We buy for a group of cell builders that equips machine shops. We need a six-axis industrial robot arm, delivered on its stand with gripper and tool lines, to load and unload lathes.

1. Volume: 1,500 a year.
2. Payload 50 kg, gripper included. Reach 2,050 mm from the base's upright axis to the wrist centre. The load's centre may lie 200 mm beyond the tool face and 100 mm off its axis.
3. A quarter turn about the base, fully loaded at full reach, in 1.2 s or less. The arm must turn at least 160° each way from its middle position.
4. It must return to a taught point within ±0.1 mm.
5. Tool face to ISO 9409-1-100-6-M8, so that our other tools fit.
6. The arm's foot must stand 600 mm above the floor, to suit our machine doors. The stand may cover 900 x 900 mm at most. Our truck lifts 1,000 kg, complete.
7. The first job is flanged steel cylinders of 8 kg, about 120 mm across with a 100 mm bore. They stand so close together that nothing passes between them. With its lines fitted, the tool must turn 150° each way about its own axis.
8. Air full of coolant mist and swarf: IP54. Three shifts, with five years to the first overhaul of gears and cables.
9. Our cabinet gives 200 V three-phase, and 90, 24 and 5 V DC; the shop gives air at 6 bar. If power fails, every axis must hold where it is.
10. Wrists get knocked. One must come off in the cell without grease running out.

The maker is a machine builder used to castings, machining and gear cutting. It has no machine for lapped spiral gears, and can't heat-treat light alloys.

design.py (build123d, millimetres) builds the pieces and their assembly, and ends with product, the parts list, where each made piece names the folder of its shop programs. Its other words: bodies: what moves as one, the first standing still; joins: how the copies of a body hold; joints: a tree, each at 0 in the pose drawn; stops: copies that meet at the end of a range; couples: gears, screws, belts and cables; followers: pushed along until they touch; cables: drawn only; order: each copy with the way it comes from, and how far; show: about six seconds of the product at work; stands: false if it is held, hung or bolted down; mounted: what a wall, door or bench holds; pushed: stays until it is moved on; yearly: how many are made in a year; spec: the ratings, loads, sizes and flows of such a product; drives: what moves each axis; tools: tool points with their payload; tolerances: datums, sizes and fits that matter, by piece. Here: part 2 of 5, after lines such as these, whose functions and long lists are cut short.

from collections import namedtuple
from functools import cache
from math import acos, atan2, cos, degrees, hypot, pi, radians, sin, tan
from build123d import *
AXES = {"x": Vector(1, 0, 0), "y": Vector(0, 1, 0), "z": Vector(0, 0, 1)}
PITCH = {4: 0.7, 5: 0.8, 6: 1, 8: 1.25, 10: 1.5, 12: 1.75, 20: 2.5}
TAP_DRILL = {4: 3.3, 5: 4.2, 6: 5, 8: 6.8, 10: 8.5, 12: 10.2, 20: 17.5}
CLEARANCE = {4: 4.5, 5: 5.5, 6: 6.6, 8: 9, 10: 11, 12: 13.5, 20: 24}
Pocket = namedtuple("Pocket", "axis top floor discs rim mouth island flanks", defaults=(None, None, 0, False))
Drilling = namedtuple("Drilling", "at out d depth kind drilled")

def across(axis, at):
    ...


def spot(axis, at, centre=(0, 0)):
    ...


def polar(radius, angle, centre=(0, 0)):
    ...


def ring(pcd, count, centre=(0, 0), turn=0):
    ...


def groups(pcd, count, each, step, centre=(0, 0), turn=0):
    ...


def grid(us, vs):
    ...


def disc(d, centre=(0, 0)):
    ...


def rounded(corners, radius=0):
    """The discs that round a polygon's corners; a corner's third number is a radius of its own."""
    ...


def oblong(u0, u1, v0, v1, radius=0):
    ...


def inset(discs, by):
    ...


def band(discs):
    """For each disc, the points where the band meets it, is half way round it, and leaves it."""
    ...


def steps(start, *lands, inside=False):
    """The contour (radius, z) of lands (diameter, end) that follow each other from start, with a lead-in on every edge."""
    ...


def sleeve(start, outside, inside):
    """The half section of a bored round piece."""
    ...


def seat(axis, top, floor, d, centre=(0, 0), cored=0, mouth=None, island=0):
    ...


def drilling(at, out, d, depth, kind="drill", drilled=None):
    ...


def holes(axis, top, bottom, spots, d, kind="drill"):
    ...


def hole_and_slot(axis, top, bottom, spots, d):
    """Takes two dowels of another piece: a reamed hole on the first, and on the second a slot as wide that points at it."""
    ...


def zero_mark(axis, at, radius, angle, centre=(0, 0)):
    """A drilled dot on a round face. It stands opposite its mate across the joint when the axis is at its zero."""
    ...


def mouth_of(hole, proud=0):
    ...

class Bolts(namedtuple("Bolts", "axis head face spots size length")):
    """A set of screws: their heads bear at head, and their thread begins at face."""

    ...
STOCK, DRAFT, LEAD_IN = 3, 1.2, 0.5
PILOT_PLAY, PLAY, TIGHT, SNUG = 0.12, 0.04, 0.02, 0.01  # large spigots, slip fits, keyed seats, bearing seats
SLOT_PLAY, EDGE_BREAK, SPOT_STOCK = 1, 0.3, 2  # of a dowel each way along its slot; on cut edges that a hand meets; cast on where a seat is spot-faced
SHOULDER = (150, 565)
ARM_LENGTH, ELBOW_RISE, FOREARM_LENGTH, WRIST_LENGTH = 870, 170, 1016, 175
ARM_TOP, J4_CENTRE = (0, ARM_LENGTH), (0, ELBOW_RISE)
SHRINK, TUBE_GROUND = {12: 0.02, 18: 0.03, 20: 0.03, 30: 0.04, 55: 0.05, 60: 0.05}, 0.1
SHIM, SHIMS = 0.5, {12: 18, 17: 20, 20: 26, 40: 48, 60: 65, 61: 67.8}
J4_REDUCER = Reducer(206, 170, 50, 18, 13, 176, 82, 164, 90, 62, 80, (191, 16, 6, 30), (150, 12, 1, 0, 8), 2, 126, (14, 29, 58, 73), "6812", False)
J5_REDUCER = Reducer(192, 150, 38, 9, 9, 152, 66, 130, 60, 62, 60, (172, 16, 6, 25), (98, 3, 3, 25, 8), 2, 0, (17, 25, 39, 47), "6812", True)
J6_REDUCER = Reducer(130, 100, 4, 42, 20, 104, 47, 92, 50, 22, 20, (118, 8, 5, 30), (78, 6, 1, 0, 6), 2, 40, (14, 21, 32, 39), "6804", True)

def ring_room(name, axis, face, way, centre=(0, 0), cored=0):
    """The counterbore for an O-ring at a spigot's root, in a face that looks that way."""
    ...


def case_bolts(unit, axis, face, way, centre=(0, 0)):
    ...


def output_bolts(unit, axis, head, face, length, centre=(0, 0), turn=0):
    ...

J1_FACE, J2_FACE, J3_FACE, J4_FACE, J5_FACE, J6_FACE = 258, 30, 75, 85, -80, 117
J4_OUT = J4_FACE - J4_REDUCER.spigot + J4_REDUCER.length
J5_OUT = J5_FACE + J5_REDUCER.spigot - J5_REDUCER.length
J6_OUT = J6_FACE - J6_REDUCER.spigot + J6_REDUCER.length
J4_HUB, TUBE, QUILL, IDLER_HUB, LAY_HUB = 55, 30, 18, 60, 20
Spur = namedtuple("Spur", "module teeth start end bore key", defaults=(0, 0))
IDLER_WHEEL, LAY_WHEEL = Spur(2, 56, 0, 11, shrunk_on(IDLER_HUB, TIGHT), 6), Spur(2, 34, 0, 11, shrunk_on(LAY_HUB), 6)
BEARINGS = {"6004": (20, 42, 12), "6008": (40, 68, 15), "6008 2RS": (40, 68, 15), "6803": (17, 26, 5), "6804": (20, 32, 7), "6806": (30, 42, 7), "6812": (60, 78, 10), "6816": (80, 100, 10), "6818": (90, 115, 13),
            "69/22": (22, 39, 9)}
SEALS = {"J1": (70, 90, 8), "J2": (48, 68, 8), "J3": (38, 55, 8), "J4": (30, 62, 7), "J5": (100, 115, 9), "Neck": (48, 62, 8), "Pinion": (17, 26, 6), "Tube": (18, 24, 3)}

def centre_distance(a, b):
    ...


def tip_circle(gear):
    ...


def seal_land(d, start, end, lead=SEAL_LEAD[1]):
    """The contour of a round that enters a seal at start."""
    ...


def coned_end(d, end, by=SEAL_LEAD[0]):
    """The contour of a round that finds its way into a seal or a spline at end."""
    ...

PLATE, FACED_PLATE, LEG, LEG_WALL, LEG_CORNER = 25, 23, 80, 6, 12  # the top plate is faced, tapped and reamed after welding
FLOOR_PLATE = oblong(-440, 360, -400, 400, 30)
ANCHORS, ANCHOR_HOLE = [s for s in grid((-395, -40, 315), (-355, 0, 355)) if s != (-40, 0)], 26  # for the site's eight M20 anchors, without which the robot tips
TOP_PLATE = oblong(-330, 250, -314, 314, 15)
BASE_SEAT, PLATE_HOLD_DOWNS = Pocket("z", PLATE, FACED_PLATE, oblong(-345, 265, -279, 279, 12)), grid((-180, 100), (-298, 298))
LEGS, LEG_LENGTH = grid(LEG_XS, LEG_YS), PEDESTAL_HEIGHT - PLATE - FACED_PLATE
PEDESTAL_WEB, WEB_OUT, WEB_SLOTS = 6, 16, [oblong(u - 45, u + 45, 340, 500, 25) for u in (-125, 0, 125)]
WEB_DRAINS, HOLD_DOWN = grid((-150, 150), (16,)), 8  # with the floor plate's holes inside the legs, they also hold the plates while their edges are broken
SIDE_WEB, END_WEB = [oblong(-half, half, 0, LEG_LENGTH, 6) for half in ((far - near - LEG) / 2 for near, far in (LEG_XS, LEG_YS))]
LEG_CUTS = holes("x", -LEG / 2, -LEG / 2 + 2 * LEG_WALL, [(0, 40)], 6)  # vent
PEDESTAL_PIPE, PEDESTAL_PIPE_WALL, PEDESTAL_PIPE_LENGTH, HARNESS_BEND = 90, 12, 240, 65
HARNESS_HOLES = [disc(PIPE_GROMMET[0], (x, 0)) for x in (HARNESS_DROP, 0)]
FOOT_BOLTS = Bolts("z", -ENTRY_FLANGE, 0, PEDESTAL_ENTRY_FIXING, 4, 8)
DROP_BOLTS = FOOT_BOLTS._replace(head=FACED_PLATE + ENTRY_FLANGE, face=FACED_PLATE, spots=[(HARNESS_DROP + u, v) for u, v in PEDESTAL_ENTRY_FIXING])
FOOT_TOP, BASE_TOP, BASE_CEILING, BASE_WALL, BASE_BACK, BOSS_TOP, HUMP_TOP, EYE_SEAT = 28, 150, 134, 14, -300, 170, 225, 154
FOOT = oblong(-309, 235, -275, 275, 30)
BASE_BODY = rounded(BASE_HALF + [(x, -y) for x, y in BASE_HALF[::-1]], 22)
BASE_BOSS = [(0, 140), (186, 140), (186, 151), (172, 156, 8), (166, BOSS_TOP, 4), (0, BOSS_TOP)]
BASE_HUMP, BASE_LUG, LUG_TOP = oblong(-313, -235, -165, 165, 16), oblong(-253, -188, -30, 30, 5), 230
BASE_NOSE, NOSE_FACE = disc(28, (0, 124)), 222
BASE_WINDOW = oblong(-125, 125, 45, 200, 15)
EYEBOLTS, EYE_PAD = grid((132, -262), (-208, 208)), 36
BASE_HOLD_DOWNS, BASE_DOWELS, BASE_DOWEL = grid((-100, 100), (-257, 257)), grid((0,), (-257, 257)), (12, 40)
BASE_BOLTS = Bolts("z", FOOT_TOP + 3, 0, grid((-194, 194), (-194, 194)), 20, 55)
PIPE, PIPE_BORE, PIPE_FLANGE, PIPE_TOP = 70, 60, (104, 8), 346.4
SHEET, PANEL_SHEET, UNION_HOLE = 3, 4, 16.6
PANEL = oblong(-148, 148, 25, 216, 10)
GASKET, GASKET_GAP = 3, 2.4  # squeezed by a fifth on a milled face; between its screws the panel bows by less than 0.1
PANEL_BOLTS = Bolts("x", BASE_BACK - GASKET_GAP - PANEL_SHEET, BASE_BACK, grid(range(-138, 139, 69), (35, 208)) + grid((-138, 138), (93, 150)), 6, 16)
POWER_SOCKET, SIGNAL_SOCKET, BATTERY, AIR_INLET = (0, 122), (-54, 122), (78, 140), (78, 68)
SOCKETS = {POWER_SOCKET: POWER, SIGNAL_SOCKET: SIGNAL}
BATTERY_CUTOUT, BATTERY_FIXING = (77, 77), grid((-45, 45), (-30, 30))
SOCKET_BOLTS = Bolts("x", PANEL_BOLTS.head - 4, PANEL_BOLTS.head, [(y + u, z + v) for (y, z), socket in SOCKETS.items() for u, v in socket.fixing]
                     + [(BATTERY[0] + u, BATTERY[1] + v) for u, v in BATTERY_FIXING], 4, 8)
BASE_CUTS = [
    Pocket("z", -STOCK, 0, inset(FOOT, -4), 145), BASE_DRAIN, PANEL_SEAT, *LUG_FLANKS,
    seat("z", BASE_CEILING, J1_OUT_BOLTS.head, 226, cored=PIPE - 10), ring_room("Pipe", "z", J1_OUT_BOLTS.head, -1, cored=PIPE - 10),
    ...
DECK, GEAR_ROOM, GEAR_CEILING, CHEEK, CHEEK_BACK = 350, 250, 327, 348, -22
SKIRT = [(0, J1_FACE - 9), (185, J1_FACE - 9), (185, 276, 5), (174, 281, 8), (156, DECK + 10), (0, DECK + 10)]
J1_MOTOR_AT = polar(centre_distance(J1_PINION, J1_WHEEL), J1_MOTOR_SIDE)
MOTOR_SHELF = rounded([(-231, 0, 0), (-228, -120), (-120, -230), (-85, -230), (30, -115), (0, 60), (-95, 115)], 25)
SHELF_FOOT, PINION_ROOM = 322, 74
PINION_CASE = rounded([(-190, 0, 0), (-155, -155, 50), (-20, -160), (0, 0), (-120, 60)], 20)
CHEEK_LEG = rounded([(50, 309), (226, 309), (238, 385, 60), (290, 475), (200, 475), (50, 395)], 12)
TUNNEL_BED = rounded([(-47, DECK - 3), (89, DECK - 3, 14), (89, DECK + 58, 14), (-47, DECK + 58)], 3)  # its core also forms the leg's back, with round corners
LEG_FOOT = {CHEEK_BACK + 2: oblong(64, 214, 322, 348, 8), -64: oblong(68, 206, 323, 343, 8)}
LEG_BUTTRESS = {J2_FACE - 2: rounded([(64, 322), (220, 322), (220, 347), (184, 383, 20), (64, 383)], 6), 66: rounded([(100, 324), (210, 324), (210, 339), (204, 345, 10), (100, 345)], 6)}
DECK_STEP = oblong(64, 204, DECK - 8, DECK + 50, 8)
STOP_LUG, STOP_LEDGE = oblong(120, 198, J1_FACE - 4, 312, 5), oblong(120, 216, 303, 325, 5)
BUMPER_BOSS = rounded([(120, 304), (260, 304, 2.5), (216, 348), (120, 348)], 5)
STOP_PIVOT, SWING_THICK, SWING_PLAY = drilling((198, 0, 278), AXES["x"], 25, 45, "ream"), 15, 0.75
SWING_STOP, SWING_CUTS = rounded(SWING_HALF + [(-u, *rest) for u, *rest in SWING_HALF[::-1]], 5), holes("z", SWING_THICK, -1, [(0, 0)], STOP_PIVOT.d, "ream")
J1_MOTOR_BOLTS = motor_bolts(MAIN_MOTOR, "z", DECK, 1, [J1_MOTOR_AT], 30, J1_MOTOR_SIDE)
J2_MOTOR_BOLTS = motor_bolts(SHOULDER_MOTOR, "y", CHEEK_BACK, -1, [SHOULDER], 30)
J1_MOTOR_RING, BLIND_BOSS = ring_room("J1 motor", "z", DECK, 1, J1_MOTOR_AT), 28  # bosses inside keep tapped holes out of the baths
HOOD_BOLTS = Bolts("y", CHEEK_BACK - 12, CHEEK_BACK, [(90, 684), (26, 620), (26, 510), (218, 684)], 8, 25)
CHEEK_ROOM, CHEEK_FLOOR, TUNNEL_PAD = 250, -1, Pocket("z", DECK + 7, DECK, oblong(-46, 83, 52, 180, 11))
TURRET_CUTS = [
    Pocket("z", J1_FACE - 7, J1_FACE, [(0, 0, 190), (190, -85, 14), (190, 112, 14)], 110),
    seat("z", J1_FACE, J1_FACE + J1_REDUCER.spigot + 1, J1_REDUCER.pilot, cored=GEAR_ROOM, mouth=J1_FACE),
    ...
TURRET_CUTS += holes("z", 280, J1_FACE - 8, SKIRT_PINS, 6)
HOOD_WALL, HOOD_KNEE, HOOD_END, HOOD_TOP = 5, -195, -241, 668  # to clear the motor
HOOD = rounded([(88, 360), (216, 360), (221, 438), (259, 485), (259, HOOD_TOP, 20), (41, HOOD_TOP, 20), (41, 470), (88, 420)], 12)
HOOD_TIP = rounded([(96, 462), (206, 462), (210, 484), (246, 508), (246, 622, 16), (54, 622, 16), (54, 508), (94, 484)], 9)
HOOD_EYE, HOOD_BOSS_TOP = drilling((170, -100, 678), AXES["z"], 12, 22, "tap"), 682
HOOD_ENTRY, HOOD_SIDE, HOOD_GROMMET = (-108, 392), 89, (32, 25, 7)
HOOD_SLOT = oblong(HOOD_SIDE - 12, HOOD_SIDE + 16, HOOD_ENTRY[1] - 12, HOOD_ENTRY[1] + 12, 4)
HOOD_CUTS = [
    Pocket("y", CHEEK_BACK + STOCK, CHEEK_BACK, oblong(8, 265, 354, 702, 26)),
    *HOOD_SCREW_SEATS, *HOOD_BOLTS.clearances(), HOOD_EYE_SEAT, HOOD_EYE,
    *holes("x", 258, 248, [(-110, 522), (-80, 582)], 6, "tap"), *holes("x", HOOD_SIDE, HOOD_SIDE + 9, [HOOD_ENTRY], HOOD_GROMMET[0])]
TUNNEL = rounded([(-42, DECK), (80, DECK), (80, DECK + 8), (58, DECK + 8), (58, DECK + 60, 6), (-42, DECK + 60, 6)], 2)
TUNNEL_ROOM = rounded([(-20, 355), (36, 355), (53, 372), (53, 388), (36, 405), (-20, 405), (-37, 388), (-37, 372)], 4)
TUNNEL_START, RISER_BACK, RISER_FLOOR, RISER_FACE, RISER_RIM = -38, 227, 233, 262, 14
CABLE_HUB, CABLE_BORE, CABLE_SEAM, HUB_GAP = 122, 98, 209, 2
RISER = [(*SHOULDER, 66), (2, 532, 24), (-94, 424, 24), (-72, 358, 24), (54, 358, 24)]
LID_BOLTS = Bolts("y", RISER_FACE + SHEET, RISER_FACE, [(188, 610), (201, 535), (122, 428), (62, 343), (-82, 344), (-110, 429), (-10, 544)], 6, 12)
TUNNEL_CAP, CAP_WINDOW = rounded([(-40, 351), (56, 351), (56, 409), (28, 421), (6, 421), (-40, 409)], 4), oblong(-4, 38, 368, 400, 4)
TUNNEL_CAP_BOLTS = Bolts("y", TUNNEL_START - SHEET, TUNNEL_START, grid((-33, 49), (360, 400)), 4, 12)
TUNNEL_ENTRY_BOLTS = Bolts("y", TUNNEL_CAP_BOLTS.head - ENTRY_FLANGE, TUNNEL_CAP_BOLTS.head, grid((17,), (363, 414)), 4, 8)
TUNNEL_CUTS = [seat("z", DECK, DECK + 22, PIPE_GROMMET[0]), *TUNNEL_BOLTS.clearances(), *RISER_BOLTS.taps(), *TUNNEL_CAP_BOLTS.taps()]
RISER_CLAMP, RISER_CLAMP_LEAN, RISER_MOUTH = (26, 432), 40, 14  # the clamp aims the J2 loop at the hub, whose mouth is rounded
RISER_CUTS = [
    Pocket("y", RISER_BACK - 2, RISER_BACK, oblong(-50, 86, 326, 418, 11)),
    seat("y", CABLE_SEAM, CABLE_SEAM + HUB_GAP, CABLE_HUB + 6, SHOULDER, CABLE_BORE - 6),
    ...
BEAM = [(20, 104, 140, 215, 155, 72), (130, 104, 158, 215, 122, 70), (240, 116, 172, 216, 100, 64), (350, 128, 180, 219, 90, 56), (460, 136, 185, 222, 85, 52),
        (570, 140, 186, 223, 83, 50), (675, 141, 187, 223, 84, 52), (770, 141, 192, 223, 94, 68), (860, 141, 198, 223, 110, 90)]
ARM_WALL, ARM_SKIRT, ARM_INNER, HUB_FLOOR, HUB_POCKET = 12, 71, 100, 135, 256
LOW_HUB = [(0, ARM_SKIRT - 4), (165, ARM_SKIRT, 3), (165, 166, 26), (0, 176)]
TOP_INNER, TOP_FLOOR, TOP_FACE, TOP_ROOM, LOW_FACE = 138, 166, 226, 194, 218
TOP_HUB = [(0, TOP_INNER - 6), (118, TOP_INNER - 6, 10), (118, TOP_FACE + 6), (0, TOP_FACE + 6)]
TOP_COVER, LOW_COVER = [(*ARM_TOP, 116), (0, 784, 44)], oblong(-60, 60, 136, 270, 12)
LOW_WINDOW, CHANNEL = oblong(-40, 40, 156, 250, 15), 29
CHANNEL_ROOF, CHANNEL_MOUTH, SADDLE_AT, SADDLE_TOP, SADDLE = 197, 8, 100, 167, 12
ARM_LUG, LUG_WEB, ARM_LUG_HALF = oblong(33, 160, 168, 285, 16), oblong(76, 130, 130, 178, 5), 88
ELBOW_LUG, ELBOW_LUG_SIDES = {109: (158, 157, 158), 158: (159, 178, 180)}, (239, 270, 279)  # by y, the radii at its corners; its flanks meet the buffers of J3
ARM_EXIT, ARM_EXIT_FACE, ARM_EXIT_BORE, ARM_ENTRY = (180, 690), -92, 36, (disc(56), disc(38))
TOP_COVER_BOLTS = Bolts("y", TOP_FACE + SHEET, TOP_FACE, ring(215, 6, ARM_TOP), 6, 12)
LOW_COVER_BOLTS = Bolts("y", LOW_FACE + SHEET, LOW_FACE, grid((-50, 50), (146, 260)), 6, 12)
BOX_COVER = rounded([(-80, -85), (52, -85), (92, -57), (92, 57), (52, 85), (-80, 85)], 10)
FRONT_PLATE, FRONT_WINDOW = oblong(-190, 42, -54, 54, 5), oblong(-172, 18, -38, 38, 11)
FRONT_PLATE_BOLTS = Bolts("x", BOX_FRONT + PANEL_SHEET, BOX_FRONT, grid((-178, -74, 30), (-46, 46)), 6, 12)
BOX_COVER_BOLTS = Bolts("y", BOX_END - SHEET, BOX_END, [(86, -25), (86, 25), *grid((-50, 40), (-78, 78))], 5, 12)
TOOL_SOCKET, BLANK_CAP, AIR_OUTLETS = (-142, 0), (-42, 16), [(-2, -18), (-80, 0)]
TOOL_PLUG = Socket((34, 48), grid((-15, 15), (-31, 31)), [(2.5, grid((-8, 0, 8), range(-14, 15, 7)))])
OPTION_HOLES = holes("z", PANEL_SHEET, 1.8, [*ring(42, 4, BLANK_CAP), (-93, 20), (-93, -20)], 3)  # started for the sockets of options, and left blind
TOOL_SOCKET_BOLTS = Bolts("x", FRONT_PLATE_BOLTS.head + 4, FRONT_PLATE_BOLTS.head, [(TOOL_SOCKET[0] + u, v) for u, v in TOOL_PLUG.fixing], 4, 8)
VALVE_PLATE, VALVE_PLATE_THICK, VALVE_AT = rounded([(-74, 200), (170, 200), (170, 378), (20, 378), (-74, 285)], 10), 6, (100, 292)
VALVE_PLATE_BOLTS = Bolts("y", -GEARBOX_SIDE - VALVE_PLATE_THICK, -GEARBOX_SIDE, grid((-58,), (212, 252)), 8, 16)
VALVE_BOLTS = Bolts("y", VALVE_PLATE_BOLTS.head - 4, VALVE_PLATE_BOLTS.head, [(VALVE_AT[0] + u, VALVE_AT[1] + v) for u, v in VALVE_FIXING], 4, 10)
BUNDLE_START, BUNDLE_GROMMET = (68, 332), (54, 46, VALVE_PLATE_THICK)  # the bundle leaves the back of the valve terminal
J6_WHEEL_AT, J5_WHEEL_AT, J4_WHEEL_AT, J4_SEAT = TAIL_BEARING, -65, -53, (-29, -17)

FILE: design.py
# Both shafts are tubes, fast in their wheels. The wrist's pinions are coupled to them by involute splines, packed with molybdenum paste,
# so the wrist comes off at its flange with both baths shut. The seals' tracks are induction hardened to 55 HRC and ground.
# The shafts turn at 2910 and 2620 rpm at most, and would whirl at 5600 and 3200 rpm even if both ends were hinged.
PINION_TAIL, TUBE_SOCKET, SHANK_TAIL, SPLINE_LENGTH, SPLINE_RELIEF, HOB_RUN_OUT, SHAFT_FLOAT = -200, -176, -202, 18, 4, 10, 2
LONG_KEY, WHEEL_KEY, WHEEL_KEY_SEAT, MITRE_KEY = 16, 12, 18, 20
TUBE_WALL, TUBE_AT, TUBE_KEY = 4, J5_WHEEL_AT + 8, 12
TUBE_LENGTH = FOREARM_LENGTH + TUBE_SOCKET - SHAFT_FLOAT - TUBE_AT
TUBE_SPLINE = Spur(0.8, 34, TUBE_LENGTH - SPLINE_LENGTH, TUBE_LENGTH, 26.5)
QUILL_WALL, QUILL_KEY, QUILL_PLUG = 3.5, 15, (12, 4)  # the plug keeps the gearbox's grease out of the bore
QUILL_SPLINE = Spur(0.8, 16, SHANK_TAIL - HOB_RUN_OUT - SPLINE_LENGTH, SHANK_TAIL - HOB_RUN_OUT, 12)
QUILL_LENGTH = FOREARM_LENGTH + QUILL_SPLINE.end + SHAFT_FLOAT - J6_WHEEL_AT
PINION_SOCKET = TUBE_SPLINE._replace(start=PINION_TAIL, end=TUBE_SOCKET - SPLINE_RELIEF)
QUILL_SOCKET = QUILL_SPLINE._replace(start=QUILL_LENGTH - SPLINE_LENGTH, end=QUILL_LENGTH)
PINION_RELIEF, QUILL_RELIEF = (TUBE, PINION_SOCKET.end, TUBE_SOCKET), (15, QUILL_SOCKET.start - SPLINE_RELIEF, QUILL_SOCKET.start)
TUBE_SEAT, QUILL_SEAT, TUBE_NECK = TUBE - TUBE_GROUND, QUILL - TUBE_GROUND, (25, TUBE_SPLINE.start - HOB_RUN_OUT, TUBE_SPLINE.start)
TUBE_SECTION = [*steps(0, (TUBE_SEAT, TUBE_NECK[1]))[:2], *coned_end(TUBE_SEAT, TUBE_NECK[1], (TUBE_SEAT - tip_circle(TUBE_SPLINE)) / 2), *coned_end(tip_circle(TUBE_SPLINE), TUBE_LENGTH),
                *steps(0, SEALS["Tube"][1:], (TUBE - 2 * TUBE_WALL, TUBE_LENGTH), inside=True)[::-1]]
QUILL_SECTION = [*steps(0, (QUILL_SEAT, QUILL_LENGTH))[:2], *coned_end(QUILL_SEAT, QUILL_LENGTH, 0.75),
                 *steps(0, QUILL_PLUG, (QUILL - 2 * QUILL_WALL, QUILL_RELIEF[1]), (QUILL_SOCKET.bore, QUILL_LENGTH), inside=True)[::-1]]
TUBE_TRACK, QUILL_TRACK, TRACK = J4_OUT - SEALS["J4"][2] - TUBE_AT, TUBE_AT + SEALS["Tube"][2] - J6_WHEEL_AT, 14  # their middles, and their length

# Forearm
FOREARM_END, FOREARM_FLANGE, NECK_FLANGE, FOREARM_RIMS = 853, 165, 832, (172, 136)
FOREARM = [(0, J4_OUT - 10), (FOREARM_RIMS[0] / 2, J4_OUT - 10), (FOREARM_RIMS[0] / 2, FOREARM_FLANGE + 2), (66, FOREARM_FLANGE + 3.5), (67, 450, 900), (67, 690, 120), (48, 785, 60), (48, NECK_FLANGE - 3),
           (FOREARM_RIMS[1] / 2, NECK_FLANGE - 2), (FOREARM_RIMS[1] / 2, FOREARM_END + 2), (38, FOREARM_END + 4.5), (37, FOREARM_END + 9), (0, FOREARM_END + 9)]
FOREARM_ROOM = [(0, 50), (59, 53), (59, 688, 110), (40, 783, 60), (40, 825, 6), (27, 840, 6), (27, 920), (0, 922)]
RIB_FLANK, RIB_CREST, RIB_START = [(46, 21, 0), (53.5, 13, -5)], (60, 0, 6), 690  # discs, by their distance from the axis and their angle round it
FOREARM_RIB = [*[(out, -side, r) for out, side, r in RIB_FLANK], RIB_CREST, *RIB_FLANK[::-1]]
CLAMP_PADS, PAD_TOP, BUNDLE, WRIST_BUNDLE = (235, 680), 73, 46, 56
CLAMP_HOLES = holes("z", PAD_TOP, PAD_TOP - 14.5, [(x, 0) for x in CLAMP_PADS], 8, "tap")
J4_OUT_BOLTS = output_bolts(J4_REDUCER, "x", FOREARM_FLANGE, J4_OUT, 55)
WRIST_BOLTS = Bolts("x", NECK_FLANGE, FOREARM_END, groups(116, 4, 3, 22.5), 8, 40)  # their heads face the elbow, and take an angle-head torque wrench
WRIST_PIN = [(0, 56)]
BACK_FACER, NECK_FACINGS = 48, groups(149, 4, 3, 20)
FLANGE_BACKS = [seat("x", FOREARM_FLANGE + 5, FOREARM_FLANGE, 180, mouth=FOREARM_FLANGE + 5, island=136), *[seat("x", NECK_FLANGE - 4, NECK_FLANGE, BACK_FACER, s) for s in NECK_FACINGS]]
FOREARM_CUTS = [
    seat("x", J4_OUT - 9, J4_OUT - 4, 178, cored=116), seat("x", J4_OUT - 4, J4_OUT, J4_REDUCER.output, cored=116, mouth=J4_OUT - 4),
    seat("x", FOREARM_END + 8, FOREARM_END + 5, 82, cored=52), seat("x", FOREARM_END + 5, FOREARM_END, 142, mouth=FOREARM_END + 5, island=68 - PLAY),
    seat("x", FOREARM_END + 5, NECK_FLANGE, 61, cored=52)]
FOREARM_HOLES = [
    *CLAMP_HOLES, *J4_OUT_BOLTS._replace(head=FOREARM_FLANGE + 3).clearances(), *WRIST_BOLTS._replace(head=NECK_FLANGE - 3).clearances(), *holes("x", FOREARM_END, FOREARM_END - 10, WRIST_PIN, 6, "ream"),
    zero_mark("x", J4_OUT + 3, FOREARM[1][0], 0)]

# Wrist body, about the wrist centre
WRIST_BACK, BARREL, BARREL_END, TRUNNION_END, NECK_BEARING, NECK = FOREARM_END - FOREARM_LENGTH, 104, 47, 72, -70, 42
IDLER_BEARINGS, TILT_BEARING = (31, TRUNNION_END - BEARINGS["6812"][2]), TRUNNION_END - BEARINGS["6818"][2]
NECK_SHOULDER, IDLER_SHOULDER, TRUNNION = (62, 8), 72, BEARINGS["6818"][0] + SNUG
WRIST_RING = [(0, J5_FACE - 6), (98, J5_FACE - 6), (95, -58, 4), (85, -54, 3), (83, -34, 5), (64, -30, 4), (63, -14, 6), (BARREL / 2, -6, 6), (BARREL / 2, BARREL_END + 2),
              (48.5, BARREL_END + 4), (48, TRUNNION_END + 5), (0, TRUNNION_END + 5)]
WRIST_FLANGE = [(0, WRIST_BACK - 5), (68, WRIST_BACK - 5), (68, -144, 3), (48, -142, 4), (40, -132), (0, -132)]
NECK_RIB, NECK_PAD, NECK_PAD_TOP = [(-150, -50, 14), (-135, -51, 14.5), (-95, -35, NECK - 1), (-20, -35, NECK - 1)], oblong(-152, -127, -15, 15, 7), 58
WRIST_ROOM = [(0, -122), (71, -120), (71, -44), (56, -44), (56, -19, 3), (44, -13, 3), (44, 27, 2), (33, 27.5), (33, 110), (0, 112)]
NECK_ROOM = [(0, -212), (31.5, -210), (31.5, NECK_BEARING - STOCK), (28.5, NECK_BEARING - STOCK), (28.5, NECK_BEARING + NECK_SHOULDER[1] - 2), (32, NECK_BEARING + NECK_SHOULDER[1]),
             (32, -49), (28, -40), (28, -25), (0, -25)]
J5_CASE_BOLTS = case_bolts(J5_REDUCER, "y", J5_FACE, -1)
NECK_RING, IDLER_MOUTH = ring_room("Neck", "x", WRIST_BACK, -1, cored=62), IDLER_BEARINGS[0] - 1.5
BARREL_HOLES = [drilling(spot("y", 35, polar(BARREL / 2, a)), spot("y", 0, polar(1, a)), 5, 6, "tap") for a in (-11, 11)]  # for a user's cable clip
WRIST_CUTS = [
    seat("y", J5_FACE - 5, J5_FACE, 202, cored=140), seat("y", J5_FACE, J5_FACE + J5_REDUCER.spigot + 1, J5_REDUCER.pilot, cored=110, mouth=J5_FACE),
    seat("y", IDLER_MOUTH - STOCK, IDLER_MOUTH, 85, cored=64), seat("y", IDLER_MOUTH, IDLER_BEARINGS[0] + 10, 78, cored=64, mouth=IDLER_MOUTH),
    seat("y", TRUNNION_END + 4, TRUNNION_END, 100, cored=64), seat("y", TRUNNION_END, BARREL_END, 132, mouth=TRUNNION_END, island=TRUNNION),
    seat("y", TRUNNION_END, IDLER_BEARINGS[1], 78, cored=64, mouth=TRUNNION_END), seat("y", IDLER_BEARINGS[1], IDLER_BEARINGS[0] + 9, IDLER_SHOULDER, cored=64),
    seat("x", WRIST_BACK - 4, WRIST_BACK, 142, cored=60), NECK_RING, seat("x", NECK_RING.floor, NECK_BEARING, 68, cored=54, mouth=NECK_RING.floor),
    seat("x", NECK_BEARING, NECK_BEARING + NECK_SHOULDER[1], NECK_SHOULDER[0], cored=54),
    *J5_CASE_BOLTS.taps(), *holes("x", WRIST_BACK, WRIST_BACK + 23.5, WRIST_BOLTS.spots, 8, "tap"), *holes("x", WRIST_BACK, WRIST_BACK + 11, WRIST_PIN, 6, "ream"),
    *BARREL_HOLES, zero_mark("y", BARREL_END - 4, BARREL / 2, 270)]
NUT_AT = WRIST_BACK + 5 + SHIM
SPACER_LENGTH, NECK_SEAL_AT = NECK_BEARING - NUT_AT - 2 * BEARINGS["6008"][2], 12  # the spacers' z runs back from the front bearing
INNER_SPACER = [*seal_land(SEALS["Neck"][0], 0, SPACER_LENGTH), *steps(SPACER_LENGTH, (40.1, 0), inside=True)]
OUTER_SPACER, SPACER_GROOVE = sleeve(0, [(67.9, SPACER_LENGTH)], [(SEALS["Neck"][1], NECK_SEAL_AT), (58, SPACER_LENGTH)]), (64.8, 20, 22.65)
SEAL_SLEEVE = [*seal_land(SEALS["J5"][0], 0, TILT_BEARING - BARREL_END, 1.5), *steps(TILT_BEARING - BARREL_END, (90 - TIGHT, 0), inside=True)]  # the J5 seal's track

# Tilting housing, about the wrist centre, x toward the flange
LAY = (centre_distance(IDLER_WHEEL, LAY_WHEEL), 0)
HUB_END, CASE_BACK, CASE_FLOOR, CASE_FACE, SIDE_COVER, SIDE_GEARS = BARREL_END + 1, 55, TRUNNION_END, 94, 15, 87
SIDE_CASE, CASE_RIM = [(0, 0, 71), (*LAY, 53)], 12  # round its spur pair
J6_SEAT = oblong(-66, 66, -66, 66, 40)
LAY_BOSS = [(0, -2), (29, -1, 9), (29, 60), (0, 60)]
MITRE_BOX = [(0, LAY[0] - 13), (28.5, LAY[0] - 12, 9), (28.5, 105), (0, 105)]
TILT_HUB = [(0, HUB_END - 4), (55, HUB_END - 2.5), (69, CASE_BACK + 3), (0, CASE_BACK + 3)]
SEAL_FLOOR = TILT_BEARING - SEALS["J5"][2]
SIDE_COVER_BOLTS = Bolts("y", CASE_FACE + SIDE_COVER, CASE_FACE, [polar(65, a) for a in (78, 145, 215, 282)] + [polar(47, a, LAY) for a in (-78, 0, 78)], 6, 30)
SIDE_PINS = [polar(65, a) for a in (110, 250)]  # they place the cover; its seven screws hold 700 N m at a friction of 0.1
SIDE_PORT = drilling((55, -32, SIDE_COVER), AXES["z"], 6, SIDE_COVER + 2, "tap")  # grease
CROSS_SHAFT, CROSS_PILOT = 50, 3
# The four dowel holes are drilled and reamed through side cover and cross shaft while these are screwed together, and the two stay a pair.
CROSS_BOLTS, CROSS_PINS, CROSS_PIN = Bolts("z", SIDE_COVER, CROSS_PILOT, ring(32, 4), 10, 30), ring(36, 4, turn=45), (8, 24)
SIDE_COVER_CUTS = [*holes("z", SIDE_COVER, -1, SIDE_COVER_BOLTS.spots, CLEARANCE[6]), *hole_and_slot("z", 0, 9, SIDE_PINS, 6), seat("z", 0, CROSS_PILOT, CROSS_SHAFT, mouth=0),
                   *CROSS_BOLTS.clearances(), *holes("z", SIDE_COVER, CROSS_PILOT - 1, CROSS_PINS, CROSS_PIN[0], "ream"), SIDE_PORT]
# The lay shaft is located by a 6004 behind its wheel, and a 69/22 floats behind its mitre; a spacer stands between their inner rings
LAY_SPACER, LAY_TAIL = 26, CASE_FLOOR - BEARINGS["6004"][2]
LAY_HEAD = LAY_TAIL - SHIM - LAY_SPACER
LAY_SPACER_SECTION = sleeve(0, [(27, LAY_SPACER)], [(LAY_HUB + 0.1, LAY_SPACER)])
# The heads of two screws hold the outer ring of the 6004, and two more that of the 6818
RETAINER_BOLTS = Bolts("y", CASE_FLOOR, CASE_FLOOR - 0.01, [polar(25.5, a, LAY) for a in (120, 240)] + [polar(62, a) for a in (-35, 35)], 5, 8)
J6_CASE_BOLTS = case_bolts(J6_REDUCER, "x", J6_FACE, 1)
TILT_CUTS = [
    Pocket("y", CASE_FACE + 4, CASE_FACE, inset(SIDE_CASE, -3), 22), Pocket("y", CASE_FACE, CASE_FLOOR + STOCK, inset(SIDE_CASE, CASE_RIM), 6),
    Pocket("y", CASE_FLOOR + STOCK, CASE_FLOOR, inset(SIDE_CASE, CASE_RIM)),
    seat("y", CASE_FLOOR, LAY_TAIL, BEARINGS["6004"][1], LAY, 34, CASE_FLOOR), seat("y", LAY_TAIL, 12, BEARINGS["69/22"][1], LAY, 34, LAY_TAIL),
    seat("y", CASE_FLOOR, SEAL_FLOOR, SEALS["J5"][1], cored=94, mouth=CASE_FLOOR), seat("y", SEAL_FLOOR, HUB_END - 1, SEALS["J5"][0] + 2, cored=94),
    seat("y", HUB_END - STOCK, HUB_END, 119, cored=94),
    seat("x", 144, J6_FACE + 4, J6_REDUCER.outside + 3, cored=100), seat("x", J6_FACE + 4, J6_FACE, J6_REDUCER.outside + 3, cored=40),
    seat("x", J6_FACE, J6_FACE - J6_REDUCER.spigot - 0.5, J6_REDUCER.pilot, cored=40, mouth=J6_FACE),
    *SIDE_COVER_BOLTS.taps(), *holes("y", CASE_FACE, CASE_FACE - 12, SIDE_PINS, 6, "ream"), *holes("y", CASE_FLOOR, CASE_FLOOR - 10, RETAINER_BOLTS.spots, 5, "tap"), *J6_CASE_BOLTS.taps(),
    zero_mark("y", CASE_BACK + 5, SIDE_CASE[0][2], 270)]

# J5 output, z outward from the reducer's output face. The cross shaft winds up by 1 arcmin for 73 N m, and has 25 MPa of shear at the drive's peak.
# Its flange holds 1190 N m at a friction of 0.1
CROSS_FLANGE, CROSS_END, CROSS_SPIGOT = (114, 8), J5_OUT - CASE_FACE - CROSS_PILOT, 4
J5_OUT_BOLTS = output_bolts(J5_REDUCER, "z", CROSS_FLANGE[1], 0, 20)
CROSS_SECTION = [(0, CROSS_END), *steps(CROSS_END, (CROSS_SHAFT - TIGHT, 0))[:2], ((CROSS_SHAFT - TIGHT) / 2, -CROSS_SPIGOT - 2), (CROSS_SHAFT / 2 + 2, -CROSS_SPIGOT),
                 *steps(-CROSS_SPIGOT, (78 - PLAY, 0), CROSS_FLANGE), (0, CROSS_FLANGE[1])]
CROSS_CUTS = [*J5_OUT_BOLTS.clearances(), *holes("z", CROSS_FLANGE[1], -CROSS_SPIGOT - 1, ring(66, 3), 6),  # three of them let the grease through
              *holes("z", CROSS_END, CROSS_END + 21, CROSS_BOLTS.spots, CROSS_BOLTS.size, "tap"), *holes("z", CROSS_END, CROSS_END + CROSS_PIN[1] / 2, CROSS_PINS, CROSS_PIN[0], "ream")]

# J5 cover, z outward from the end of the reducer's case, with the grease outlet in its middle
DOME_TOP, DOME_ROOM, DOME_SPIGOT, DOME_BOSS, PLUG_SEAT = 14, (117, 11), 3, (28, 3), 11
DOME_BOLTS = Bolts("z", 4, 0, ring(143, 8), 4, 12)
DOME_SECTION = [(0, -DOME_SPIGOT), *steps(-DOME_SPIGOT, (J5_REDUCER.output - PLAY, 0), (J5_REDUCER.body, DOME_BOLTS.head)), (66, DOME_BOLTS.head), (66, 7), (60, DOME_TOP), (0, DOME_TOP)]
DOME_CUTS = [seat("z", -DOME_SPIGOT, DOME_BOSS[1], DOME_ROOM[0]), seat("z", DOME_BOSS[1], DOME_ROOM[1], DOME_ROOM[0], mouth=DOME_BOSS[1], island=DOME_BOSS[0]),
             seat("z", DOME_TOP, PLUG_SEAT, 21), *holes("z", PLUG_SEAT, -0.5, [(0, 0)], 10, "tap"), *DOME_BOLTS.clearances()]

# Tool flange, ISO 9409-1-100-6-M8, its face at z = 0
FLANGE, FLANGE_THICK, FLANGE_PILOT, FLANGE_PIN = 125, WRIST_LENGTH - J6_OUT, 63, [(50, 0)]
FLANGE_SECTION = [(0, -FLANGE_THICK - 4), *steps(-FLANGE_THICK - 4, (32 - PLAY, -FLANGE_THICK), (FLANGE, 0)), *steps(0, (FLANGE_PILOT, -6), inside=True)[:2], (FLANGE_PILOT / 2, -6), (0, -6)]
FLANGE_BOLTS = output_bolts(J6_REDUCER, "z", -7, -FLANGE_THICK, 16, turn=15)
ADAPTER, ADAPTER_THICK = (104, 120), 16
ADAPTER_BOLTS = Bolts("z", ADAPTER_THICK, 0, ring(100, 6), 8, 25)
FLANGE_CUTS = [*[seat("z", 0, FLANGE_BOLTS.head, 11, s) for s in FLANGE_BOLTS.spots], *FLANGE_BOLTS.clearances(),
               *holes("z", 0, -FLANGE_THICK - 3, ADAPTER_BOLTS.spots, 8, "tap"), *holes("z", 0, -FLANGE_THICK - 1, FLANGE_PIN, 8, "ream"),
               zero_mark("z", 4 - FLANGE_THICK, FLANGE / 2, 180)]

# Gripper, z outward from the tool flange
GRIPPER_TOP, GRIPPER_END, GRIPPER_CHEEK, JAW_AT, JAW_STROKE, JAW_FACE = 28, 160, 8, 28, 10, 170
ADAPTER_OUTLINE = oblong(-ADAPTER[0] / 2 - 6, ADAPTER[0] / 2 + 6, -ADAPTER[1] / 2, ADAPTER[1] / 2, 6)
CHEEK_PLATE = oblong(-ADAPTER[0] / 2, ADAPTER[0] / 2, 0, GRIPPER_END, 4)
CHEEK_BOLTS = [Bolts("y", way * (ADAPTER[1] / 2 + GRIPPER_CHEEK), way * ADAPTER[1] / 2, grid((-42, 42), (8, 84, 150)), 6, 20) for way in (-1, 1)]
ADAPTER_CUTS = [seat("z", -5, 0, 170, mouth=-5, island=FLANGE_PILOT - 2 * PLAY), *ADAPTER_BOLTS.clearances(), *holes("z", 0, 9, FLANGE_PIN, 8, "ream"),
                *[hole for bolts in CHEEK_BOLTS for hole in bolts.taps() if hole.at.Z < ADAPTER_THICK]]

# The work is a flanged cylinder of 8 kg, about 120 across, that stands close to its neighbours. So the fingers go into its bore and spread:
# their eight serrated pads span 94 to 106. Across the bore it is held by form
WORK_BORE, PAD_CIRCLE, PAD_SIDE, PAD_ROWS, GRIP_PAD, PAD_STUD = 100, 106, 45, (9, 47), (10, 5), (5, 8)
FINGER_BACK, FINGER_FRONT, FINGER_LENGTH, FINGER_HALF = -14, 19, 54, 40
PAD_FOOT, PAD_TIP = polar(PAD_CIRCLE / 2 - GRIP_PAD[1], PAD_SIDE, (-JAW_AT, 0)), polar(PAD_CIRCLE / 2, PAD_SIDE)
FINGER_SIDE = [(FINGER_FRONT, PAD_FOOT[1] - (FINGER_FRONT - PAD_FOOT[0]) / tan(radians(PAD_SIDE))), (PAD_FOOT[0] - (FINGER_HALF - PAD_FOOT[1]) * tan(radians(PAD_SIDE)), FINGER_HALF), (FINGER_BACK, 26)]
FINGER = rounded(FINGER_SIDE + [(x, -y) for x, y in FINGER_SIDE[::-1]], 2)
PAD_HOLES = [drilling((PAD_FOOT[0], way * PAD_FOOT[1], z), polar(1, way * PAD_SIDE), PAD_STUD[0], PAD_STUD[1] + 2, "tap") for way in (-1, 1) for z in PAD_ROWS]
JAW_GRIPS = round(PAD_TIP[0] - ((WORK_BORE / 2) ** 2 - PAD_TIP[1] ** 2) ** 0.5, 1)
# The bracket holds the bundle's end. It is cranked toward the fingers, so that its clamp passes the forearm with J5 at either end
BRACKET_THICK, TAB_HALF, TOOL_CLAMP = 6, 14, (80, 50)
BRACKET_TAB = [(TOOL_CLAMP[0] + u * TAB_HALF, TOOL_CLAMP[1] + v * TAB_HALF) for u, v in ((1, -1), (1, 1), (-1, 1), (-1, -1))]
BRACKET = rounded([(-ADAPTER[0] / 2, -4), (70, -4), *BRACKET_TAB, (ADAPTER[0] / 2, 22), (-ADAPTER[0] / 2, 22)], 4)
BRACKET_BOLTS = CHEEK_BOLTS[0]._replace(head=CHEEK_BOLTS[0].head - BRACKET_THICK, spots=CHEEK_BOLTS[0].spots[::3], length=25)
FINGER_BOLTS = Bolts("z", 40, 0, grid((10,), (-10, 10)), 6, 50)
FINGER_CUTS = [*[seat("z", FINGER_LENGTH, FINGER_BOLTS.head, 11, s) for s in FINGER_BOLTS.spots], *FINGER_BOLTS.clearances(), *PAD_HOLES]
GRIPPER_BOX, GRIPPER_BOX_AT, GRIPPER_BOX_FIXING = (84, 96, 38), 94, grid((-33, 33), (-55, 55))
GRIPPER_BOX_BOLTS = [Bolts("x", way * (ADAPTER[0] / 2 + 4), way * ADAPTER[0] / 2, [(u, GRIPPER_BOX_AT + v) for u, v in GRIPPER_BOX_FIXING], 4, 12) for way in (-1, 1)]

# ---------------------------------------------------------------- features, for use inside BuildPart


def outline(discs):
    if len(discs) == 1:
        return Face(Wire.make_circle(discs[0][2], Plane((*discs[0][:2], 0))))
    arcs, edges = band(discs), []
    for (_, _, r), arc, following in zip(discs, arcs, [*arcs[1:], arcs[0]]):
        edges += [Edge.make_three_point_arc(*arc)] if r else []
        edges.append(Edge.make_line(arc[2], following[0]))
    return Face(Wire(edges))


def prism(discs, axis, start, end, mode=Mode.ADD):
    extrude(across(axis, start) * outline(discs), abs(end - start), dir=AXES[axis] * (1 if end > start else -1), mode=mode)


def lofted(axis, sections, mode=Mode.ADD, ruled=True):
    loft([across(axis, at) * outline(discs) for at, discs in sections], ruled=ruled, mode=mode)


def drafted(discs, axis, widest, *ends, mode=Mode.ADD):
    """A body that has its outline at widest and narrows by the draft toward its ends."""
    sections = [(at, inset(discs, abs(at - widest) * tan(radians(DRAFT)))) for at in sorted((widest, *ends))]
    if len(discs) == 1:
        turned([(0, sections[0][0]), *[(d[0][2], at) for at, d in sections], (0, sections[-1][0])], axis, discs[0][:2], mode)
    else:
        lofted(axis, sections, mode)


def draft_faces(pull, *limits):
    """Trims the part to the limits (u0, u1, v0, v1) at the parting, with draft to both sides."""
    drafted(oblong(*limits, 8), pull, 0, -240, 240, mode=Mode.INTERSECT)


def turned(section, axis="z", centre=(0, 0), mode=Mode.ADD):
    """A body of revolution from its half section (radius, place along the axis)."""
    origin, outward = spot(axis, 0, centre), across(axis, 0).x_dir
    revolve(Plane(origin, outward, outward.cross(AXES[axis])) * outline(rounded(section)), Axis(origin, AXES[axis]), mode=mode)


def tube(bore, outside, start, end, mode=Mode.ADD):
    turned([(bore / 2, start), (outside / 2, start), (outside / 2, end), (bore / 2, end)], mode=mode)


def hexagon(flats):
    return rounded(ring(flats / cos(pi / 6), 6, turn=30))


def round_off(part, axis, at, radius):
    """Rounds the outer edges of the faces that lie across the axis there."""
    faces = part.faces().filter_by_position(Axis((0, 0, 0), AXES[axis]), at - 0.01, at + 0.01)
    fillet([edge for face in faces for edge in face.outer_wire().edges()], radius)


def blend(part, radius, near=None):
    """Fillets the seam that the last feature made, or the one near a point."""
    fillet(part.edges().sort_by_distance(near)[0] if near else part.edges(Select.NEW), radius)


@cache
def drill_shape(d, depth, kind, drilled):
    core = (TAP_DRILL[d] if kind == "tap" else d) / 2
    with BuildPart() as shape:
        turned([(0, -drilled - 0.6 * core), (core, -drilled), *([(core, -depth), (d / 2, -depth)] if kind == "tap" else []), (d / 2, 1.5), (0, 1.5)])
    return shape.part


def machine(cuts):
    for cut in (c for c in cuts if isinstance(c, Pocket)):
        way = 1 if cut.top > cut.floor else -1
        top, (u, v, r), inner = cut.top + 0.2 * way, cut.discs[0], cut.island / 2
        if cut.island:
            turned([(inner, cut.floor), (r, cut.floor), (r, top), (inner - LEAD_IN - 0.2, top), (inner, cut.mouth - way * LEAD_IN)], cut.axis, (u, v), Mode.SUBTRACT)
        elif cut.mouth is not None:
            turned([(0, cut.floor), (r, cut.floor), (r, cut.mouth - way * LEAD_IN), (r + LEAD_IN + 0.2, top), (0, top)], cut.axis, (u, v), Mode.SUBTRACT)
        else:
            prism(cut.discs, cut.axis, cut.floor, top, Mode.SUBTRACT)
    if drills := [mouth_of(c) * drill_shape(*c[2:]) for c in cuts if isinstance(c, Drilling)]:
        add(drills, mode=Mode.SUBTRACT)


def machined_casting(body, cores, cuts):
    with BuildPart() as casting:
        add(body)
        add(cores, mode=Mode.SUBTRACT)
        machine(cuts)
    return casting.part


def flat_piece(discs, thickness, openings=(), cuts=()):
    with BuildPart() as plate:
        prism(discs, "z", 0, thickness)
        for opening in openings:
            prism(opening, "z", 0, thickness, Mode.SUBTRACT)
        machine(cuts)
    return plate.part


def screw_holes(bolts):
    return [disc(CLEARANCE[bolts.size], s) for s in bolts.spots]


def centred(size, centre=(0, 0), radius=2):
    return oblong(centre[0] - size[0] / 2, centre[0] + size[0] / 2, centre[1] - size[1] / 2, centre[1] + size[1] / 2, radius)


def tapped_through(thickness, spots, size):
    return holes("z", thickness, -2.5 * PITCH[size], spots, size, "tap")


# ---------------------------------------------------------------- flat pieces: outline, thickness, cut openings, drilled holes

FLATS = {
    "floor_plate": (FLOOR_PLATE, PLATE, [disc(ANCHOR_HOLE, s) for s in ANCHORS], holes("z", PLATE, -1, LEGS, HOLD_DOWN)),
    "top_plate": (TOP_PLATE, PLATE, HARNESS_HOLES, [*holes("z", PLATE, -1, PLATE_HOLD_DOWNS, HOLD_DOWN), BASE_SEAT, *tapped_through(FACED_PLATE, BASE_BOLTS.spots, 20),
                                                    *holes("z", FACED_PLATE, -1, BASE_DOWELS, BASE_DOWEL[0], "ream"), *DROP_BOLTS.taps()]),
    "side_web": (SIDE_WEB, PEDESTAL_WEB, [*WEB_SLOTS, *[disc(HOLD_DOWN, s) for s in WEB_DRAINS]], []),
    "end_web": (END_WEB, PEDESTAL_WEB, [*WEB_SLOTS, *[disc(HOLD_DOWN, s) for s in WEB_DRAINS]], []),
    "panel_gasket": (PANEL, GASKET, [BASE_WINDOW, *screw_holes(PANEL_BOLTS)], []),
    "bundle_bracket": (BRACKET, BRACKET_THICK, screw_holes(BRACKET_BOLTS), tapped_through(BRACKET_THICK, [TOOL_CLAMP], 8)),
    "connector_panel": (PANEL, PANEL_SHEET, [*screw_holes(PANEL_BOLTS), *[centred(socket.cutout, s) for s, socket in SOCKETS.items()], centred(BATTERY_CUTOUT, BATTERY), disc(UNION_HOLE, AIR_INLET)],
                        tapped_through(PANEL_SHEET, SOCKET_BOLTS.spots, 4)),
    "swing_stop": (SWING_STOP, SWING_THICK, [], SWING_CUTS),
    "tunnel_cap": (TUNNEL_CAP, SHEET, [CAP_WINDOW, *screw_holes(TUNNEL_CAP_BOLTS)], tapped_through(SHEET, TUNNEL_ENTRY_BOLTS.spots, 4)),
    "riser_lid": (RISER, SHEET, screw_holes(LID_BOLTS), []),
    "upper_arm_cover": (TOP_COVER, SHEET, screw_holes(TOP_COVER_BOLTS), []),
    "lower_arm_cover": (LOW_COVER, SHEET, screw_holes(LOW_COVER_BOLTS), []),
    "elbow_cover": (BOX_COVER, SHEET, screw_holes(BOX_COVER_BOLTS), []),
    "outlet_plate": (FRONT_PLATE, PANEL_SHEET, [*screw_holes(FRONT_PLATE_BOLTS), centred(TOOL_PLUG.cutout, TOOL_SOCKET), disc(24, BLANK_CAP), *[disc(UNION_HOLE, s) for s in AIR_OUTLETS]],
                     tapped_through(PANEL_SHEET, TOOL_SOCKET_BOLTS.spots, 4) + OPTION_HOLES),
    "valve_plate": (VALVE_PLATE, VALVE_PLATE_THICK, [*screw_holes(VALVE_PLATE_BOLTS), disc(BUNDLE_GROMMET[0], BUNDLE_START)], tapped_through(VALVE_PLATE_THICK, VALVE_BOLTS.spots, 4)),
    "side_cover": (SIDE_CASE, SIDE_COVER, [], SIDE_COVER_CUTS),
    "gripper_cheek": (CHEEK_PLATE, GRIPPER_CHEEK, [], holes("z", GRIPPER_CHEEK, -1, CHEEK_BOLTS[0].spots, CLEARANCE[6]))}


def make_floor_plate():
    return flat_piece(*FLATS["floor_plate"])


def make_top_plate():
    return flat_piece(*FLATS["top_plate"])


def make_side_web():
    return flat_piece(*FLATS["side_web"])


def make_end_web():
    return flat_piece(*FLATS["end_web"])


def make_connector_panel():
    return flat_piece(*FLATS["connector_panel"])


def make_panel_gasket():
    return flat_piece(*FLATS["panel_gasket"])


def make_bundle_bracket():
    return flat_piece(*FLATS["bundle_bracket"])


def make_swing_stop():
    return flat_piece(*FLATS["swing_stop"])


def make_tunnel_cap():
    return flat_piece(*FLATS["tunnel_cap"])


def make_riser_lid():
    return flat_piece(*FLATS["riser_lid"])


def make_upper_arm_cover():
    return flat_piece(*FLATS["upper_arm_cover"])


def make_lower_arm_cover():
    return flat_piece(*FLATS["lower_arm_cover"])


def make_elbow_cover():
    return flat_piece(*FLATS["elbow_cover"])


def make_outlet_plate():
    return flat_piece(*FLATS["outlet_plate"])


def make_valve_plate():
    return flat_piece(*FLATS["valve_plate"])


def make_side_cover():
    return flat_piece(*FLATS["side_cover"])


def make_gripper_cheek():
    return flat_piece(*FLATS["gripper_cheek"])


def make_leg():
    with BuildPart() as leg:
        prism(centred((LEG, LEG), radius=LEG_CORNER), "z", 0, LEG_LENGTH)
        prism(inset(centred((LEG, LEG), radius=LEG_CORNER), LEG_WALL), "z", 0, LEG_LENGTH, Mode.SUBTRACT)
        machine(LEG_CUTS)
    return leg.part


def make_pedestal_pipe():
    with BuildPart() as pipe:
        tube(PEDESTAL_PIPE - 2 * PEDESTAL_PIPE_WALL, PEDESTAL_PIPE, 0, PEDESTAL_PIPE_LENGTH)
        machine(FOOT_BOLTS.taps())
    return pipe.part


# ---------------------------------------------------------------- castings: a body with its machining stock, less its cores


@cache
def base_body():
    with BuildPart() as body:
        drafted(BASE_BODY, "z", -STOCK, BASE_TOP)
        round_off(body, "z", BASE_TOP, 8)
        drafted(FOOT, "z", -STOCK, FOOT_TOP + STOCK)
        blend(body, 3)
        turned(BASE_BOSS)
        drafted(BASE_HUMP, "z", -STOCK, HUMP_TOP)
        blend(body, 6)
        round_off(body, "z", HUMP_TOP, 8)
        drafted(BASE_LUG, "z", BASE_CEILING, LUG_TOP)
        blend(body, 4)
        for eye in EYEBOLTS:
            drafted(disc(EYE_PAD, eye), "z", BASE_CEILING, EYE_SEAT + STOCK)
        prism(BASE_NOSE, "x", NOSE_FACE - 20, NOSE_FACE)
        blend(body, 3)
        round_off(body, "x", NOSE_FACE, 3)
    return body.part


@cache
def base_cores():
    with BuildPart() as cores:
        drafted(inset(BASE_BODY, BASE_WALL), "z", -STOCK, -40, BASE_CEILING)
        drafted(disc(PIPE - 8), "z", BASE_CEILING - 5, BOSS_TOP + 30)
        prism(BASE_WINDOW, "x", BASE_BACK - STOCK - 5, BASE_BACK + 46)
        drafted(oblong(BASE_BACK - 50, BASE_BACK - STOCK - 1, -290, 290, 10), "z", -STOCK, -40, HUMP_TOP + 15)
        prism(oblong(BASE_BACK - 20, BASE_BACK - STOCK, -280, 280), "z", -STOCK, HUMP_TOP + 2)
    return cores.part


def make_base():
    return machined_casting(base_body(), base_cores(), BASE_CUTS)


@cache
def turret_body():
    def slab(low):
        draft_faces("y", -300, 300, low, DECK + 7)

    with BuildPart() as body:
        prism(MOTOR_SHELF, "z", J1_FACE, DECK + 10)
        slab(SHELF_FOOT - 8)
        prism(PINION_CASE, "z", J1_FACE, SHELF_FOOT)
        slab(J1_FACE + 12)
        turned(SKIRT)
        slab(J1_FACE - 5.8)
        drafted(DECK_STEP, "y", -SKIRT[1][0], 0, mode=Mode.SUBTRACT)
        drafted(disc(CHEEK, SHOULDER), "y", 0, CHEEK_BACK - STOCK, J2_FACE + STOCK)
        with BuildPart() as leg:
            drafted(CHEEK_LEG, "y", 0, CHEEK_BACK + 1, J2_FACE - 1)
            lofted("y", LEG_FOOT.items())
            blend(leg, 12)
            lofted("y", LEG_BUTTRESS.items())
            blend(leg, 10)
        drafted(STOP_LUG, "y", 0, -88, 115)
        drafted(STOP_LEDGE, "y", 0, -94, 94)
        drafted(BUMPER_BOSS, "y", 0, 88)
        blend(body, 8, (-177, -59, SHELF_FOOT - 7))
    return body.part


@cache
def turret_cores():
    with BuildPart() as cores:
        turned([(0, J1_FACE - 60), (GEAR_ROOM / 2, J1_FACE - 55), (GEAR_ROOM / 2, GEAR_CEILING, 4), (41, GEAR_CEILING), (41, DECK + 5), (0, DECK + 5)])
        prism(disc(PINION_ROOM, J1_MOTOR_AT), "z", 284, DECK - 12)
        drafted(TUNNEL_BED, "y", 0, -42, 64)
        drafted(disc(CHEEK_ROOM + 2, SHOULDER), "y", CHEEK_FLOOR, J2_FACE + 35)
        drafted(disc(59, SHOULDER), "y", 0, CHEEK_BACK - 35)
        for over_j1, beside_j2 in zip(J1_MOTOR_BOLTS.spots, J2_MOTOR_BOLTS.spots):
            prism(disc(BLIND_BOSS, over_j1), "z", GEAR_CEILING - 4, GEAR_CEILING + 1, Mode.SUBTRACT)
            prism(disc(BLIND_BOSS, beside_j2), "y", CHEEK_FLOOR - 1, CHEEK_FLOOR + 6, Mode.SUBTRACT)
    return cores.part


def make_turret():
    return machined_casting(turret_body(), turret_cores(), TURRET_CUTS)


def hood_sections(wall, root):
    narrowed = lambda y: inset(HOOD, wall + (CHEEK_BACK + STOCK - y) * tan(radians(DRAFT)))
    return [(root, narrowed(root)), (HOOD_KNEE + wall, narrowed(HOOD_KNEE + wall)), (HOOD_END + wall, inset(HOOD_TIP, wall))]


@cache
def hood_body():
    with BuildPart() as body:
        lofted("y", hood_sections(0, CHEEK_BACK + STOCK))
        for u, v in HOOD_BOLTS.spots:
            root = polar(22, degrees(atan2(SHOULDER[1] - v, SHOULDER[0] - u)), (u, v))
            drafted([(u, v, 12), (*root, 18)], "y", CHEEK_BACK + STOCK, HOOD_BOLTS.head - SPOT_STOCK)
        drafted(oblong(HOOD_EYE.at.X - 22, HOOD_EYE.at.X + 22, HOOD_TOP - 20, HOOD_BOSS_TOP, 6), "y", CHEEK_BACK + STOCK, HOOD_EYE.at.Y - 20)
    return body.part


@cache
def hood_cores():
    with BuildPart() as cores:
        lofted("y", [(CHEEK_BACK + 50, inset(HOOD, HOOD_WALL + 2)), *hood_sections(HOOD_WALL, CHEEK_BACK + STOCK)])
        drafted(HOOD_SLOT, "y", CHEEK_BACK + STOCK, HOOD_ENTRY[0], CHEEK_BACK + 30)
    return cores.part


def make_motor_hood():
    return machined_casting(hood_body(), hood_cores(), HOOD_CUTS)


def make_cable_tunnel():
    with BuildPart() as tunnel:
        prism(TUNNEL, "y", TUNNEL_START, RISER_BACK)
        prism(TUNNEL_ROOM, "y", TUNNEL_START, RISER_BACK, Mode.SUBTRACT)
        machine(TUNNEL_CUTS)
    return tunnel.part


@cache
def riser_body():
    with BuildPart() as body:
        drafted(RISER, "y", RISER_FACE + STOCK, RISER_BACK - 2)
        round_off(body, "y", RISER_BACK - 2, 5)
        drafted(disc(CABLE_HUB - 1, SHOULDER), "y", RISER_FLOOR, CABLE_SEAM)
    return body.part


def round_mouth(face, back, radius, centre=(0, 0)):
    """Takes from a core the wall between face and back, which runs into the J2 cable bore with that radius."""
    near, far = CABLE_BORE / 2 - 1, ARM_LENGTH
    corners = [(near, back), (far, back), (far, face), (near, face, radius)]
    turned(corners if face > back else corners[::-1], "y", centre, Mode.SUBTRACT)


@cache
def riser_cores():
    with BuildPart() as cores:
        drafted(inset(RISER, RISER_RIM), "y", RISER_FACE + STOCK, RISER_FLOOR - RISER_MOUTH, RISER_FACE + 30)
        round_mouth(RISER_FLOOR, CABLE_SEAM, RISER_MOUTH, SHOULDER)
        drafted(disc(CABLE_BORE, SHOULDER), "y", RISER_FLOOR + 5, CABLE_SEAM - 20)
    return cores.part


def make_cable_riser():
    return machined_casting(riser_body(), riser_cores(), RISER_CUTS)


def beam_section(inner, bevel, outer, half, flat):
    lean = tan(radians(DRAFT + 0.3))
    side = [(half, inner + half * lean, 16), (half, bevel, 34), (flat, outer - flat * lean, 26)]
    return rounded([(0, inner, 40), *side, (0, outer, 40), *[(-x, y, r) for x, y, r in side[::-1]]])


@cache
def arm_body():
    with BuildPart() as body:
        drafted(ARM_LUG, "x", 0, -ARM_LUG_HALF, ARM_LUG_HALF)
        for way in (-1, 1):
            round_off(body, "x", way * ARM_LUG_HALF, 6)
        lofted("z", [(z, beam_section(*sizes)) for z, *sizes in BEAM], ruled=False)
        turned(LOW_HUB, "y")
        drafted(LUG_WEB, "x", 0, 12 - ARM_LUG_HALF, ARM_LUG_HALF - 12)
        prism(disc(CABLE_HUB + 20), "y", HUB_FLOOR, CABLE_SEAM + STOCK + 0.5)
        with BuildPart():
            turned(TOP_HUB, "y", ARM_TOP)
            prism(inset(TOP_COVER, -1), "y", TOP_FACE - 24, TOP_FACE + 6)
            draft_faces("x", TOP_INNER - 4.5, TOP_FACE + 5, 0, 2 * ARM_LENGTH)
        with BuildPart():
            prism(inset(LOW_COVER, -1), "y", LOW_FACE - 20, LOW_FACE + 6)
            draft_faces("x", 0, LOW_FACE + 4, 135.2, 270.8)
        with BuildPart():
            lofted("y", [(y, rounded([ARM_TOP, *[polar(radius, a, ARM_TOP) for radius, a in zip(radii, ELBOW_LUG_SIDES)]], 4)) for y, radii in ELBOW_LUG.items()])
            draft_faces("x", min(ELBOW_LUG) + 1, TOP_FACE, 0, 2 * ARM_LENGTH)
        drafted(disc(60, ARM_EXIT), "x", 0, ARM_EXIT_FACE)
        blend(body, 6)
    return body.part


@cache
def arm_cores():
    with BuildPart() as cores:
        turned([(0, HUB_FLOOR), (HUB_POCKET / 2, HUB_FLOOR, 6), (HUB_POCKET / 2, 265), (0, 270)], "y")
        prism(disc(CABLE_HUB), "y", HUB_FLOOR - 1, CABLE_SEAM + STOCK, Mode.SUBTRACT)
        prism(oblong(-CHANNEL - 7, CHANNEL + 7, 0, HUB_POCKET), "y", HUB_FLOOR - 1, CABLE_SEAM - 5, Mode.SUBTRACT)
        prism(disc(CABLE_BORE), "y", HUB_FLOOR, CABLE_SEAM + 5)
        with BuildPart():
            prism(oblong(-CHANNEL, CHANNEL, HUB_FLOOR + 4, CHANNEL_ROOF + CHANNEL_MOUTH / 2 + 1, 8), "z", 0, 170)
            round_mouth(CHANNEL_ROOF, CABLE_SEAM, CHANNEL_MOUTH)
            prism([(y, SADDLE_AT, SADDLE / 2) for y in (HUB_FLOOR, SADDLE_TOP - SADDLE / 2)], "x", -CHANNEL, CHANNEL, Mode.SUBTRACT)
        room = [(max(z, 145), inset(beam_section(*sizes), ARM_WALL)) for z, *sizes in BEAM[1:-1]]
        lofted("z", room[:-1] + [(750, room[-1][1])], ruled=False)
        prism(oblong(-40, 40, TOP_FLOOR + 2, TOP_FACE - 22, 8), "z", 735, 800)
        prism(inset(ARM_LUG, 14), "x", -ARM_LUG_HALF + 16, ARM_LUG_HALF - 16)
        prism(LOW_WINDOW, "y", LOW_FACE - 30, LOW_FACE + 30)
        turned([(0, TOP_FLOOR), (TOP_ROOM / 2, TOP_FLOOR, 6), (TOP_ROOM / 2, 270), (0, 274)], "y", ARM_TOP)
        turned([(0, 70), (119, 74), (119, TOP_INNER - 3), (95, TOP_INNER - 2), (0, TOP_INNER - 2)], "y", ARM_TOP)
        turned([(0, 20), (146, 25), (146, ARM_INNER), (0, ARM_INNER)], "y")
        prism(rounded([(-175, -175), (175, -175), (175, -35), (0, 0), (-175, -35)]), "y", ARM_SKIRT - 10, ARM_INNER)
    return cores.part
